We sell fishing tackle through large stores and want our own pistol-grip hook remover, a hand tool that takes a hook out of a fish's mouth or throat.
Anglers use it with one wet hand, on boats and on shore, and the hand must stay clear of teeth and barbs.

1. Squeezing the grip clamps the hook. Letting go opens the jaws fully, without help from the other hand.
2. Closing the empty jaws takes no more than 8 N at the fingers. The jaws must shut before the grip runs out of travel.
3. The jaw tips reach at least 160 mm ahead of the surface that the fingers pull. The whole tool is no longer than 320 mm.
4. The jaws open at least 14 mm at the tips and hold hook wire from 0.6 to 3 mm thick.
5. A firm squeeze of 100 N by the four fingers clamps a hook at the very tips with at least 120 N.
6. That squeeze leaves no lasting bend in any piece, wherever the hook lies in the jaws.
7. The tool is no more than 14 mm thick anywhere, so that it enters a narrow mouth and packs flat.
8. It weighs no more than 180 g.
9. It is used in fresh and salt water and rinsed under a tap. It has no closed hollow that holds water, and shows no red rust after 96 hours of neutral salt spray to ISO 9227.
10. It can hang from a 3 mm cord.
11. We expect to sell 200,000 a year.

The designer's answer:

**What the squeeze has to do**

The hard case is a hook at the very tips: 100 N at the fingers must become 120 N there, at least 160 mm away. Four fingers spread over a long trigger, so I place their resultant 65 mm below the trigger's pivot. That gives 6,500 N·mm to work with.

The simplest tool makes trigger and lower jaw one lever, pivoted at the hand. At 160 mm of reach it gives 100 × 65 / 160 = 41 N, so it fails. The moving jaw needs its own pivot close to the tips, and something must carry the force along the shaft.

**Pull along the shaft, don't push**

A pushed rod must not buckle under about 1,000 N over 170 mm. In steel that takes a 4.2 mm rod with no margin, or 5 mm with a factor of two, which weighs 26 g. In tension, two strips of 1.2 x 4 mm do the work at about 14 g. So the jaw is a bell crank: its link rivet stands 5.1 mm above its pivot, and a rearward pull swings the toothed end up.

A single wire with open hooked ends would be simpler than strips. But a 3 mm wire hooked round a 3 mm pin sees about 1,320 N × 3 mm / 2.65 mm³ = 1,490 MPa in the bend and straightens. The strips therefore have closed eyes.

**Sizing the two levers**

The jaw's tip lies 26.9 mm ahead of its pivot. A swing of 34 degrees opens it 2 × 26.9 × sin 17° = 15.7 mm and moves the links 5.1 × sin 34° = 2.85 mm. The trigger's link pin sits 6.65 mm from its pivot and delivers that travel in 27.8 degrees.

With the jaws shut, the links pull 6.46 mm from the trigger's pivot. Before friction the tip force is 100 × (65 / 6.46) × (5.1 / 26.9) = 191 N. With a friction coefficient of 0.2, the 3 mm pins shift each force by 0.3 mm, and the spring takes about 5 N at the fingers. That leaves 95 × 65 / 7.06 = 875 N in the links and 875 × 4.5 / 26.9 = 146 N at the tips. But dry stainless on stainless can reach 0.4 or more, and at 0.4 the tips get only 95 × 65 / 7.66 × 3.9 / 26.9 = 117 N.

The links see more if the jaws jam nearly open, where the trigger's lever is only 4.93 mm: 6,500 / 4.93 = 1,320 N. I size the links and pins for that.

**One channel as the frame**

Two flat plates could form the frame, but they need spacers along the shaft to act as one beam, and they put two raw edges into the palm. One U-channel with a round back gives a stiff shaft, a smooth handle and the fixed jaw in one piece. It is open below, so it drains and the works can be put in from that side.

The body is 11 mm wide, of 1.5 mm 304 stainless sheet. Trigger and jaw are channels of the same sheet, 7.6 mm wide, with 0.2 mm of play on each side. With a 3 mm hook on the rearmost teeth, the jaw's pivot rivet carries about 1,600 N. In 1 mm sheet that would bear at 1,600 / (2 × 3 × 1) = 267 MPa, against a yield of 230. At 1.5 mm it is 178 MPa. In 2 mm sheet the tool would weigh about 195 g, over the limit.

**Jaws that meet on thin edges**

Both jaws are channels, so they bite on the edges of their walls. At 11 mm wide, the fixed jaw's walls would pass outside the moving jaw's. It is therefore pressed in, to 5.6 mm wide near the tip, so that the edges overlap at every tooth.

The moving jaw has seven rounded teeth on each edge at 2.4 mm pitch. The gaps are 0.49 mm deep, so a 0.6 mm wire stands proud and is clamped against the smooth fixed edge.

**Opening again, and staying open**

A torsion spring of 1.4 mm hard 301 wire sits between trigger and handle. It is wound 18 degrees at rest, and a 100 N squeeze winds the coil about 30 degrees more. From 25 degrees at rest, that squeeze would take it a little past 60% of its wire's strength, about where stress-relieved 301 wire starts to take a set. From 18 it reaches 48 / 55 of that, or about 55%. This costs 28% of the force that holds the jaws open. A horn on the jaw's cheeks meets the inside of the body's back and sets the open position. The trigger's top meets that back too, once the spring has taken up the joints' play. At rest the preload pushes the links with up to 27 N, and the pair buckles at 76 N.

**Pins inside a narrow body**

The links lie together in the jaw and part by 2 mm toward the trigger, where each pulls next to a cheek. That keeps the pins' bending short. The jaw's cheeks step in by 0.9 mm each to reach the links, which also makes room for the link rivet's heads inside the body. At the trigger there is no room for heads, so the link pin is flush and its middle is staked flat between the links.

**Making 200,000 a year**

- Body, jaw and trigger are blanked, formed in dies, trimmed, and pierced from the sides after forming so that the holes line up. This asks for one thickness and a generous bend: 44 mm at the body's outside.
- The links are blanked and pierced in one compound die, which fixes the distance between the eyes.
- The spring is coiled and bent on a wire former, then stress-relieved. No piece is a bought part.
- Rivets and link pin are extruded from 3.4 mm wire, which hardens the shank. The rivets are headed.
- Body, jaw, trigger, links and spring are passivated. Rivets and link pin are tumbled.

**Assembly**

1. Put the links into the trigger, push in the link pin and stake it.
2. Place the jaw over the front eyes, close its cheeks on them, and set the link rivet.
3. Lay in the spring and set its cross rivet.
4. Slide this group into the open side of the body, with the spring's rear leg in the handle.
5. Push in the jaw's pivot rivet, press the trigger home against the spring, push in the second, and set both tails.

**Check against the brief**

1. Clamps on squeezing, opens on release: met by the layout. Full return with dry pivots is to be tested.
2. Closing effort, 8 N: estimated at 5 N, to be tested. Travel: met, with more than 10 mm left between the gripped part of the trigger and the handle.
3. Reach: met, 191 mm from the top of the trigger's front and 178 mm from its lower end. Length: met, 288 mm.
4. Opening: met, 15.7 mm. Wire: met by the sizes. The gaps are 0.49 mm deep, and even the rearmost tooth opens 4 mm.
5. Tip force, 120 N: not shown. It is 146 N at a friction coefficient of 0.2, but 117 N at 0.4. The pivots' dry friction must be measured; above about 0.37, the pins need a low-friction coating or the levers a higher ratio.
6. No lasting bend at 100 N: to be tested, on the spring and on the other pieces. By calculation the spring reaches about 55% of its wire's strength, short of a set. With the hook at the tip, the jaws' rims are the weakest place among the other pieces, and I estimate that they start to yield at about 185 N. With it on the rearmost teeth, the jaw's pivot rivet bends at about 800 × 1.7 / 2.65 = 510 MPa between the walls' middles; the hardened shank's yield must be shown to exceed that, or the rivet made thicker.
7. Thickness: met, 12.6 mm over the rivet heads.
8. Mass: met, 153 g.
9. No closed hollow: met. Salt spray: to be tested.
10. Cord: met, with a 3.8 mm hole near the handle's end.
11. Volume: the processes suit it. Not costed.

There are three weak spots, and they stay open. There is no overload stop, because one stop can't limit the force on hooks of different thickness; a very strong hand can bend the jaws. The buyer must say whether about 185 N is enough, or the jaws need deeper walls. Play and stretch add about 5 degrees of trigger travel at 100 N, which can bring the coil against the body's back. The spring's front leg then rides out of its hook; tests must show that it slips back each time, or the coil must get more room there. And prying the trigger forward, which is no load of use, is estimated to dent its top from about 60 N. If the buyer expects such misuse, that top needs a broader face.

design.py (build123d, millimetres) builds the pieces and their assembly, and ends with product, the parts list, where each made piece names the folder of its shop programs. Its other words: bodies: what moves as one, the first standing still; joins: how the copies of a body hold; joints: a tree, each at 0 in the pose drawn; stops: copies that meet at the end of a range; loops: pins that close a linkage; springs: their two ends; order: each copy with the way it comes from, and how far; show: about six seconds of the product at work; stands: false if it is held, hung or bolted down; set: formed after fitting; yearly: how many are made in a year; spec: the ratings, loads, sizes and flows of such a product.

FILE: design.py
"""Pistol-grip fish hook remover.

Side views lie in XZ, from the trigger's pivot: x runs back along the shaft, z toward its round back.
"""
from math import acos, asin, atan2, cos, degrees, dist, hypot, radians, sin, tan

from build123d import *


# Channels
sheet = 1.5
body_width = 11
nested_width = body_width - 2 * (sheet + 0.2)  # trigger and jaw, with their side play in the body
skirt = 21  # depth of a channel as formed, before it is trimmed
tip_radius = 2.6
corner = 0.75  # least radius of a trimmed outline

# Body
back = 7.3
bend_start, bend_radius, bend_angle = 5.2, 44, 60.5
handle_length = 72
hang_hole, hang_from_end = 3.8, 8  # through the handle's back
jaw_pivot = (-172, -4.2)
handle_edge = [(-3, -6.4), (15, -8.5), (25, -14), (34.5, -27), (49, -49.5), (67, -74)]
handle_edge_angle = -50  # where that edge runs into the rounded end

# Fixed jaw, from the jaw's pivot; a row is (x, half width, height of the back)
bite = 2.2
ear_radius, ear_fillet = 3.5, 2.5
ear_outline = [(-6.2, bite), (-4.2, 4), (-3.1, -ear_radius), (3.3, -ear_radius), (4.9, 2.4)]
nose_rows = [(2, body_width / 2, back - jaw_pivot[1]), (-1, body_width / 2, 11.3), (-4, body_width / 2, 10.8),
             (-5.5, 5.1, 10.5), (-7, 4.3, 10.2), (-10, 3.6, 9.4), (-13, 3.3, 8.6),
             (-17.5, 3, 7.3), (-22, 2.8, 5.8), (-23.5, 2.7, 5.3)]
nose_tip = (-24.3, 2.3)

# Moving jaw, shut, from its pivot; a row is (x, half width, depth of the back)
jaw_swing = 34
jaw_rows = [(10, nested_width / 2, 9.2), (2.8, nested_width / 2, 7.6), (-4.4, nested_width / 2, 6),
            (-5.3, 3.6, 5.8), (-7, 3.4, 5.4), (-14.5, 3.1, 3.7), (-22, 2.8, 1.8), (-23.5, 2.7, 1.3)]
jaw_tip = (-24.3, -1.8)
teeth, tooth_pitch, first_gap = 7, 2.4, -22.5
tooth_flank, tooth_radius = 27, 0.5  # all crests meet the fixed jaw, and the gaps are under 0.5 deep, so that fine hooks are clamped
cheek_foot = (-4.4, 0.9)
heel_outline, heel_radii = [(5.7, -0.5), (3.3, -4.4), (-0.3, -5.3), (-2.6, -6.8)], (5, 5, 2)
cheek_outline, cheek_radii = [(-2.1, 9.4), (10, 4)], (3, 1)  # its rear horn meets the inside of the body's back, so that the open jaw can't flop
tail_arm = 5.1  # up to the link rivet
joggle, joggle_from, joggle_to = 0.9, 1.4, 3  # the cheeks' tops step in to the links, and so clear the round back

# Trigger
trigger_back = [(-7.6, -9.5), (-11, -50), (-20.5, -100.5)]
trigger_edge = [(6.7, -5), (4.8, -22), (0.7, -51), (-6.2, -81), (-11.8, -95.5)]
mitre = [(-7, 5.2), (-5, 3.2)]  # the open stop: meets the body's back once the spring has taken up the joints' play
cheek_top = [(1.3, 3.2), (6.9, -3.2)]  # falls away, to clear the body's back past the shut place
lean_from, lean = 0.5, 8  # above the pivot the cheeks lean in under that back
window = [(-12, -14.4), (-5.6, -8), (-7.7, -6.4), (-7.7, 3.5), (-12, 3.5)]  # for the links
lobe_rows = [(-10.5, -7.2), (-8, -11.5), (0, -11.5), (3, -7)]  # (z, x of the back): the walls run on flat into the window
cross_rivet = (0.6, -22)
trigger_pin = (-4.6, -4.8)

# Two links, which lie together between the jaw's cheeks and part to the trigger's: each pulls next to a cheek
link_sheet, link_height, eye_radius, link_play = 1.2, 4, 3.4, 0.1
pinch = (3.8, 2.1)  # the middle of the link pin, pressed flat between the links

# Rivets and link pin
rivet_d, pivot_hole, lead_in = 3, 3.1, 0.2
head_d, head_height, head_edge = 3.7, 0.8, 0.3

# Spring, on the wire's centre line
wire, coil_pitch = 1.4, 1.5
coil_centre, coil_radius, coil_turns = (14.9, -14.1), 8.2, 2
coil_y = 1.4  # where the front leg leaves it
preload = 18  # degrees that the coil is wound up at rest
wire_radius = 2.8  # of the small bends
hook_wrap, hook_length, hook_load_angle = 75, 7, -22  # the front leg hooks behind its rivet, drawn that way
front_leg, front_angle = 25, 247
rear_leg, rear_angle, foot, foot_angle = 58.5, -47, 4, 40

shaft_slope = 30
finger_point, rated_squeeze = (-13, -65), 100  # newtons; a harder squeeze has no stop, and starts to bend the jaws at nearly twice this


def polar(centre, radius, angle):
    return centre[0] + radius * cos(radians(angle)), centre[1] + radius * sin(radians(angle))


def heading(a, b):
    return degrees(atan2(b[1] - a[1], b[0] - a[0]))


def at(point, y=0):
    return Vector(point[0], y, point[1])


# The four-bar linkage: the trigger's swing is what shuts the jaw
jaw_pin, jaw_pin_shut = polar(jaw_pivot, tail_arm, 90 + jaw_swing), polar(jaw_pivot, tail_arm, 90)
link_length, link_angle = dist(jaw_pin, trigger_pin), heading(jaw_pin, trigger_pin)
trigger_arm, span = hypot(*trigger_pin), hypot(*jaw_pin_shut)
trigger_swing = (degrees(acos((trigger_arm**2 + span**2 - link_length**2) / (2 * trigger_arm * span)))
                 + heading((0, 0), jaw_pin_shut) - heading((0, 0), trigger_pin)) % 360
link_swing = heading(jaw_pin_shut, polar((0, 0), trigger_arm, heading((0, 0), trigger_pin) + trigger_swing)) - link_angle - trigger_swing
links_apart = nested_width - 2 * (sheet + link_play + link_sheet)
link_splay = degrees(asin(links_apart / 2 / (link_length + eye_radius)))
tail_width = nested_width - 2 * joggle

bend_centre = (bend_start, back - bend_radius)
bend_end = polar(bend_centre, bend_radius, 90 - bend_angle)
handle_end = polar(bend_end, handle_length, -bend_angle)
hang_place = Plane(at(polar(handle_end, -hang_from_end, -bend_angle)), z_dir=at(polar((0, 0), 1, 90 - bend_angle)))

# The spring's legs, corner by corner; the front one starts on the tangent from coil to hook
hook_centre = polar(cross_rivet, wire_radius - (wire + rivet_d) / 2, hook_load_angle)
coil_end = 90 + heading(hook_centre, coil_centre) + degrees(asin((coil_radius - wire_radius) / dist(hook_centre, coil_centre)))
coil_wrap = 360 * coil_turns + coil_end - (rear_angle + 90)
coil_length = coil_pitch * coil_wrap / 360
hook = polar(hook_centre, wire_radius / cos(radians(hook_wrap / 2)), coil_end + hook_wrap / 2)
knee = polar(hook, hook_length, coil_end + 90 + hook_wrap)
front_path = [at(point, coil_y) for point in (polar(coil_centre, coil_radius, coil_end), hook, knee, polar(knee, front_leg, front_angle))]
coil_start = polar(coil_centre, coil_radius, rear_angle + 90)
ankle = polar(coil_start, rear_leg, rear_angle)
rear_path = [at(point, coil_y - coil_length) for point in (polar(ankle, foot, rear_angle - foot_angle), ankle, coil_start)]


def u_section(plane, half, crown, bottom):
    """A filled U with its round back at the height crown."""
    with BuildSketch(plane) as section:
        with BuildLine():
            Polyline((-half, crown - half), (-half, bottom), (half, bottom), (half, crown - half))
            ThreePointArc((half, crown - half), (0, crown), (-half, crown - half))
        make_face()
    return section.sketch


def tapered_form(plane, rows, tip, inset, bottom):
    """U-sections along x, lofted three at a time and closed by a ball at tip."""
    rows = [(x, half - inset, crown - inset) for x, half, crown in rows]
    for angle in (110, 140, 170):
        x, crown = polar(tip, tip_radius - inset, angle)
        rows.append((x, crown - tip[1], crown))
    with BuildPart() as form:
        for k in range(0, len(rows) - 1, 2):
            loft([u_section(plane.offset(x), half, crown, bottom) for x, half, crown in rows[k:k + 3]])
    return form.part


def body_form(inset):
    """A form is a channel's outside (inset 0) or inside (inset by its sheet) as a solid, before it is trimmed."""
    front = Plane(at(jaw_pivot), x_dir=(0, 1, 0), z_dir=(1, 0, 0))
    start, bottom = jaw_pivot[0] + nose_rows[0][0], back - skirt
    with BuildPart() as form:
        with BuildLine(Plane.XZ):
            Line((start, back), (bend_start, back))
            RadiusArc((bend_start, back), bend_end, bend_radius)
            PolarLine(bend_end, handle_length + 2 * skirt, -bend_angle)
        sweep(u_section(Plane.YZ.offset(start), body_width / 2 - inset, back - inset, bottom))
        add(tapered_form(front, nose_rows, nose_tip, inset, bottom - jaw_pivot[1]))
    return form.part


def jaw_form(inset):
    back_down = Plane((0, 0, 0), x_dir=(0, -1, 0), z_dir=(1, 0, 0))
    return tapered_form(back_down, jaw_rows, jaw_tip, inset, jaw_rows[0][2] - skirt)


def trigger_form(inset):
    """The trigger's back is one arc, which runs on past both ends."""
    arc = ThreePointArc(*map(at, trigger_back))
    start = Plane(arc @ 1, x_dir=(0, -1, 0), z_dir=arc % 1)
    axis = Axis(arc.arc_center, (0, -1, 0))
    with BuildPart() as form:
        add(u_section(start, nested_width / 2 - inset, -inset, -skirt).rotate(axis, -0.5))
        revolve(axis=axis, revolution_arc=degrees((arc.length + 2 * skirt) / arc.radius))
        loft([u_section(Plane((0, 0, z), x_dir=(0, 1, 0)), nested_width / 2 - inset, -x - inset, 0) for z, x in lobe_rows], ruled=True)
        for side in (1, -1):
            split(bisect_by=Plane((0, side * (nested_width / 2 - inset), lean_from), z_dir=(0, side, tan(radians(lean)))), keep=Keep.BOTTOM)
    return form.part


def make_body():
    ear = [(jaw_pivot[0] + x, jaw_pivot[1] + z) for x, z in ear_outline]
    ahead, behind, above = jaw_pivot[0] - 30, handle_end[0] + 5, back + 5
    with BuildPart() as body:
        add(body_form(0))
        with BuildSketch(Plane.XZ):
            with BuildLine():
                shaft = FilletPolyline((ahead, ear[0][1]), *ear, handle_edge[0],
                                       radius=(corner, corner, ear_radius, ear_radius, ear_fillet))
                grip = Spline(handle_edge, tangents=(shaft % 1, polar((0, 0), 1, handle_edge_angle)))
                TangentArc(handle_edge[-1], handle_end, tangent=grip % 1)
                Polyline(handle_end, (behind, handle_end[1]), (behind, above), (ahead, above), (ahead, ear[0][1]))
            make_face()
        extrude(amount=body_width, both=True, mode=Mode.INTERSECT)
        add(body_form(sheet), mode=Mode.SUBTRACT)
        with Locations(Plane.XZ), Locations(jaw_pivot, (0, 0)):
            Hole(pivot_hole / 2)
        with Locations(hang_place):
            Cylinder(hang_hole / 2, body_width / 2, mode=Mode.SUBTRACT)
    return body.part


def make_jaw(joggle=joggle):
    """As set on the links; without the joggle, as it leaves the press."""
    rear, ahead, below = jaw_rows[0][0], jaw_tip[0] - 5, -jaw_rows[0][2]
    crest = bite + tooth_radius * (1 / cos(radians(tooth_flank)) - 1)
    root = crest - tooth_pitch / 2 * tan(radians(tooth_flank))
    saw = [(first_gap + k * tooth_pitch / 2, crest if k % 2 else root) for k in range(2 * teeth)]
    land = polar(saw[0], (bite - root) / sin(radians(tooth_flank)), 180 - tooth_flank)
    with BuildPart() as jaw:
        add(jaw_form(0))
        add(jaw_form(sheet), mode=Mode.SUBTRACT)
        if joggle:
            wall, cheeks = (nested_width - sheet) / 2, Plane.YZ.offset(jaw_rows[2][0])
            with BuildSketch(cheeks):
                Rectangle(body_width, skirt, align=(Align.CENTER, Align.MIN))
            extrude(amount=skirt, mode=Mode.SUBTRACT)
            with BuildSketch(cheeks):
                with BuildLine():
                    FilletPolyline((wall, 0), (wall, joggle_from), (wall - joggle, joggle_to), (wall - joggle, 2 * tail_arm), radius=sheet)
                trace(line_width=sheet)
                mirror(about=Plane.YZ)
            extrude(amount=rear - cheeks.origin.X)
        with BuildSketch(Plane.XZ):
            with BuildLine():
                edge = FilletPolyline((ahead, bite), land, *saw, cheek_foot, *cheek_outline, *heel_outline,
                                      radius=[tooth_radius] * (2 * teeth + 1) + [corner, *cheek_radii, *heel_radii])
                Polyline(edge @ 1, (heel_outline[-1][0], below), (ahead, below), edge @ 0)
            make_face()
        extrude(amount=nested_width, both=True, mode=Mode.INTERSECT)
        with Locations(Plane.XZ), Locations((0, 0), (0, tail_arm)):
            Hole(pivot_hole / 2)
    return jaw.part


def make_trigger():
    tip = trigger_back[-1]
    with BuildPart() as trigger:
        add(trigger_form(0))
        with BuildSketch(Plane.XZ):
            with BuildLine():
                cheek = FilletPolyline((tip[0] - 5, mitre[0][1]), *mitre, *cheek_top, trigger_edge[0], radius=(corner, 2, 2.5, 3))
                edge = Spline(trigger_edge)
                TangentArc(edge @ 1, tip, tangent=edge % 1)
                Polyline(tip, (tip[0] - 5, tip[1]), cheek @ 0)
            make_face()
        extrude(amount=nested_width, both=True, mode=Mode.INTERSECT)
        add(trigger_form(sheet), mode=Mode.SUBTRACT)
        with Locations(Plane.XZ), Locations((0, 0), trigger_pin, cross_rivet):
            Hole(pivot_hole / 2)
        with BuildSketch(Plane.XZ):
            with BuildLine():
                FilletPolyline(window, radius=(corner, 2.5, corner))
                Line(window[-1], window[0])
            make_face()
        extrude(amount=nested_width, both=True, mode=Mode.SUBTRACT)
    return trigger.part


def make_link():
    """Flat in XY, from the front eye."""
    eyes = [(0, 0), (link_length, 0)]
    with BuildPart() as link:
        with BuildSketch() as outline:
            Rectangle(link_length, link_height, align=(Align.MIN, Align.CENTER))
            with Locations(eyes):
                Circle(eye_radius)
            fillet(outline.vertices().filter_by(lambda v: abs(v.Y) > 1), 5)
            with Locations(eyes):
                Circle(pivot_hole / 2, mode=Mode.SUBTRACT)
        extrude(amount=link_sheet / 2, both=True)
    return link.part


def make_link_pin(pinched=True):
    """Flush with the trigger's cheeks. Its flattened middle holds it in, and the links apart."""
    with BuildPart() as pin:
        Cylinder(rivet_d / 2, nested_width)
        chamfer(pin.edges().filter_by(GeomType.CIRCLE), lead_in)
        if pinched:
            Cylinder(rivet_d, links_apart, mode=Mode.SUBTRACT)
            with BuildSketch():
                SlotOverall(*pinch)
            extrude(amount=links_apart / 2, both=True)
    return pin.part


def make_rivet(grip):
    """As set, against a depth stop, so that it doesn't pinch the channel."""
    with BuildPart() as rivet:
        with BuildSketch(Plane.XY.offset(grip / 2)):
            Circle(head_d / 2)
        extrude(amount=head_height)
        fillet(rivet.edges().sort_by(Axis.Z)[-1], head_edge)
        mirror(about=Plane.XY)
        Cylinder(rivet_d / 2, grip)
    return rivet.part


def make_pivot_rivet():
    return make_rivet(body_width)


def make_spring_rivet():
    return make_rivet(nested_width)


def make_link_rivet():
    return make_rivet(tail_width)


def make_spring():
    """The rear leg slides on its foot inside the handle. The front leg bears inside the trigger, and rides
    out of its hook when a hard squeeze brings the coil against the body's back."""
    frame = Plane(at(coil_centre, rear_path[0].Y), x_dir=at(polar((0, 0), 1, rear_angle + 90)), z_dir=(0, 1, 0))
    coil = frame * Helix(coil_pitch, coil_length, coil_radius, lefthand=True).edge()
    with BuildPart() as spring:
        with BuildLine():
            leg = FilletPolyline(*rear_path[:-1], coil @ 0, radius=wire_radius)
            add(coil)
            FilletPolyline(coil @ 1, *front_path[1:], radius=wire_radius)
        with BuildSketch(Plane(leg @ 0, z_dir=leg % 0)):
            Circle(wire / 2)
        sweep()
        chamfer([end.edge() for end in spring.faces().sort_by(SortBy.AREA)[:2]], lead_in)
    return spring.part


pose = Rot(0, shaft_slope, 0) * Pos(-at(handle_end))


def across(point):
    """The place of a rivet, pin or flat piece, its z toward the near side."""
    return pose * Pos(at(point)) * Rot(90, 0, 0)


def link_place(side):
    rear_eye = across(trigger_pin) * Pos(0, 0, side * (links_apart + link_sheet) / 2)
    return rear_eye * Rot(0, 0, link_angle) * Rot(0, -side * link_splay, 0) * Pos(-link_length, 0)


def spot(point):
    return list((pose * Pos(point)).position)


def way(angle):
    """A direction in the side view."""
    return list(at(polar((0, 0), 1, angle - shaft_slope)))


if __name__ == "__main__":
    pivot_rivet, link = make_pivot_rivet(), make_link()
    assembly = Compound(children=[
        pose * make_body(),  # Body-1
        pose * Pos(at(jaw_pivot)) * Rot(0, -jaw_swing, 0) * make_jaw(),  # Jaw-1
        pose * make_trigger(),  # Trigger-1
        *[link_place(side) * link for side in (1, -1)],  # Link
        pose * make_spring(),  # Spring-1
        across(trigger_pin) * make_link_pin(),  # Link pin-1
        across(jaw_pin) * make_link_rivet(),  # Link rivet-1
        *[across(point) * pivot_rivet for point in (jaw_pivot, (0, 0))],  # Pivot rivet
        across(cross_rivet) * make_spring_rivet(),  # Spring rivet-1
    ])

steel = {"material": "stainless steel 304", "finish": "stainless steel"}
near = [0, -1, 0]
product = {
    "name": "Pistol-grip fish hook remover",
    "yearly": 200000,
    "pieces": {
        "Body": {"folder": "body", **steel},
        "Jaw": {"folder": "jaw", **steel, "set": True},
        "Trigger": {"folder": "trigger", **steel},
        "Link": {"folder": "link", **steel},
        "Spring": {"folder": "spring", "material": "stainless spring steel 301", "finish": "stainless steel"},
        "Pivot rivet": {"folder": "pivot_rivet", **steel, "set": True},
        "Spring rivet": {"folder": "spring_rivet", **steel, "set": True},
        "Link rivet": {"folder": "link_rivet", **steel, "set": True},
        "Link pin": {"folder": "link_pin", **steel, "set": True},
    },
    "bodies": {
        "frame": ["Body-1", "Pivot rivet-1", "Pivot rivet-2"],
        "trigger": ["Trigger-1", "Spring rivet-1"],
        "link": ["Link-1", "Link-2", "Link pin-1"],
        "jaw": ["Jaw-1", "Link rivet-1"],
    },
    "joins": [
        ["Pivot rivet-1", "Body-1", "stake"],
        ["Pivot rivet-2", "Body-1", "stake"],
        ["Spring rivet-1", "Trigger-1", "stake"],
        ["Link rivet-1", "Jaw-1", "stake"],
        ["Link pin-1", "Link-1", "stake"],
        ["Link pin-1", "Link-2", "stake"],
    ],
    "joints": [
        {"name": "squeeze", "type": "hinge", "on": "frame", "moves": "trigger", "at": spot(at((0, 0))), "axis": near,
         "range": [0, trigger_swing]},  # play and stretch add 5 degrees at the rated squeeze
        {"name": "link", "type": "hinge", "on": "trigger", "moves": "link", "at": spot(at(trigger_pin)), "axis": near,
         "range": [link_swing, 0]},
        {"name": "jaw", "type": "hinge", "on": "frame", "moves": "jaw", "at": spot(at(jaw_pivot)), "axis": [0, 1, 0],
         "range": [0, jaw_swing]},
    ],
    "loops": [{"between": ["link", "jaw"], "at": spot(at(jaw_pin)), "axis": near}],
    "stops": [
        {"joint": "squeeze", "at": 0, "between": ["Trigger-1", "Body-1"]},
        {"joint": "jaw", "at": 0, "between": ["Jaw-1", "Body-1"]},
        {"joint": "squeeze", "at": trigger_swing, "between": ["Jaw-1", "Body-1"]},
    ],
    "springs": [{"copy": "Spring-1", "from": ["trigger", spot(front_path[-1])], "to": ["frame", spot(rear_path[0])]}],
    "order": [
        {"group": "works", "steps": [
            {"put": ["Trigger-1"]},
            {"put": ["Link-1"], "from": way(180), "travel": 20},
            {"put": ["Link-2"], "from": way(180), "travel": 20},
            {"put": ["Link pin-1"], "from": near, "travel": 12},
            {"put": ["Jaw-1"], "from": way(-90), "travel": 20},
            {"put": ["Link rivet-1"], "from": near, "travel": 12},
            {"put": ["Spring-1"], "from": way(0), "travel": 25},
            {"put": ["Spring rivet-1"], "from": near, "travel": 15},
        ]},
        {"put": ["Body-1"]},
        {"put": ["@works"], "from": way(-90), "travel": 40},  # pressing it home winds the spring
        {"put": ["Pivot rivet-1", "Pivot rivet-2"], "from": near, "travel": 18},
    ],
    "show": [
        {"move": {"squeeze": trigger_swing}, "seconds": 1.5},
        {"move": {"squeeze": 0}, "seconds": 1.5},
        {"move": {"squeeze": trigger_swing}, "seconds": 1.5},
        {"move": {"squeeze": 0}, "seconds": 1.5},
    ],
    "stands": False,
    "spec": {
        "size": [None, body_width + 2 * head_height, None],
        "grams": 153,
        "work": [{"drive": "squeeze", "by": "hand", "out": "jaw", "travel": jaw_swing,
                  "newtons": 4000}],  # N mm at the rated squeeze, after the spring and dry pivots
        "loads": [{"joint": "squeeze", "newtons": rated_squeeze},
                  {"on": "Trigger-1", "newtons": rated_squeeze, "way": way(0), "at": spot(at(finger_point))}],
    },
}
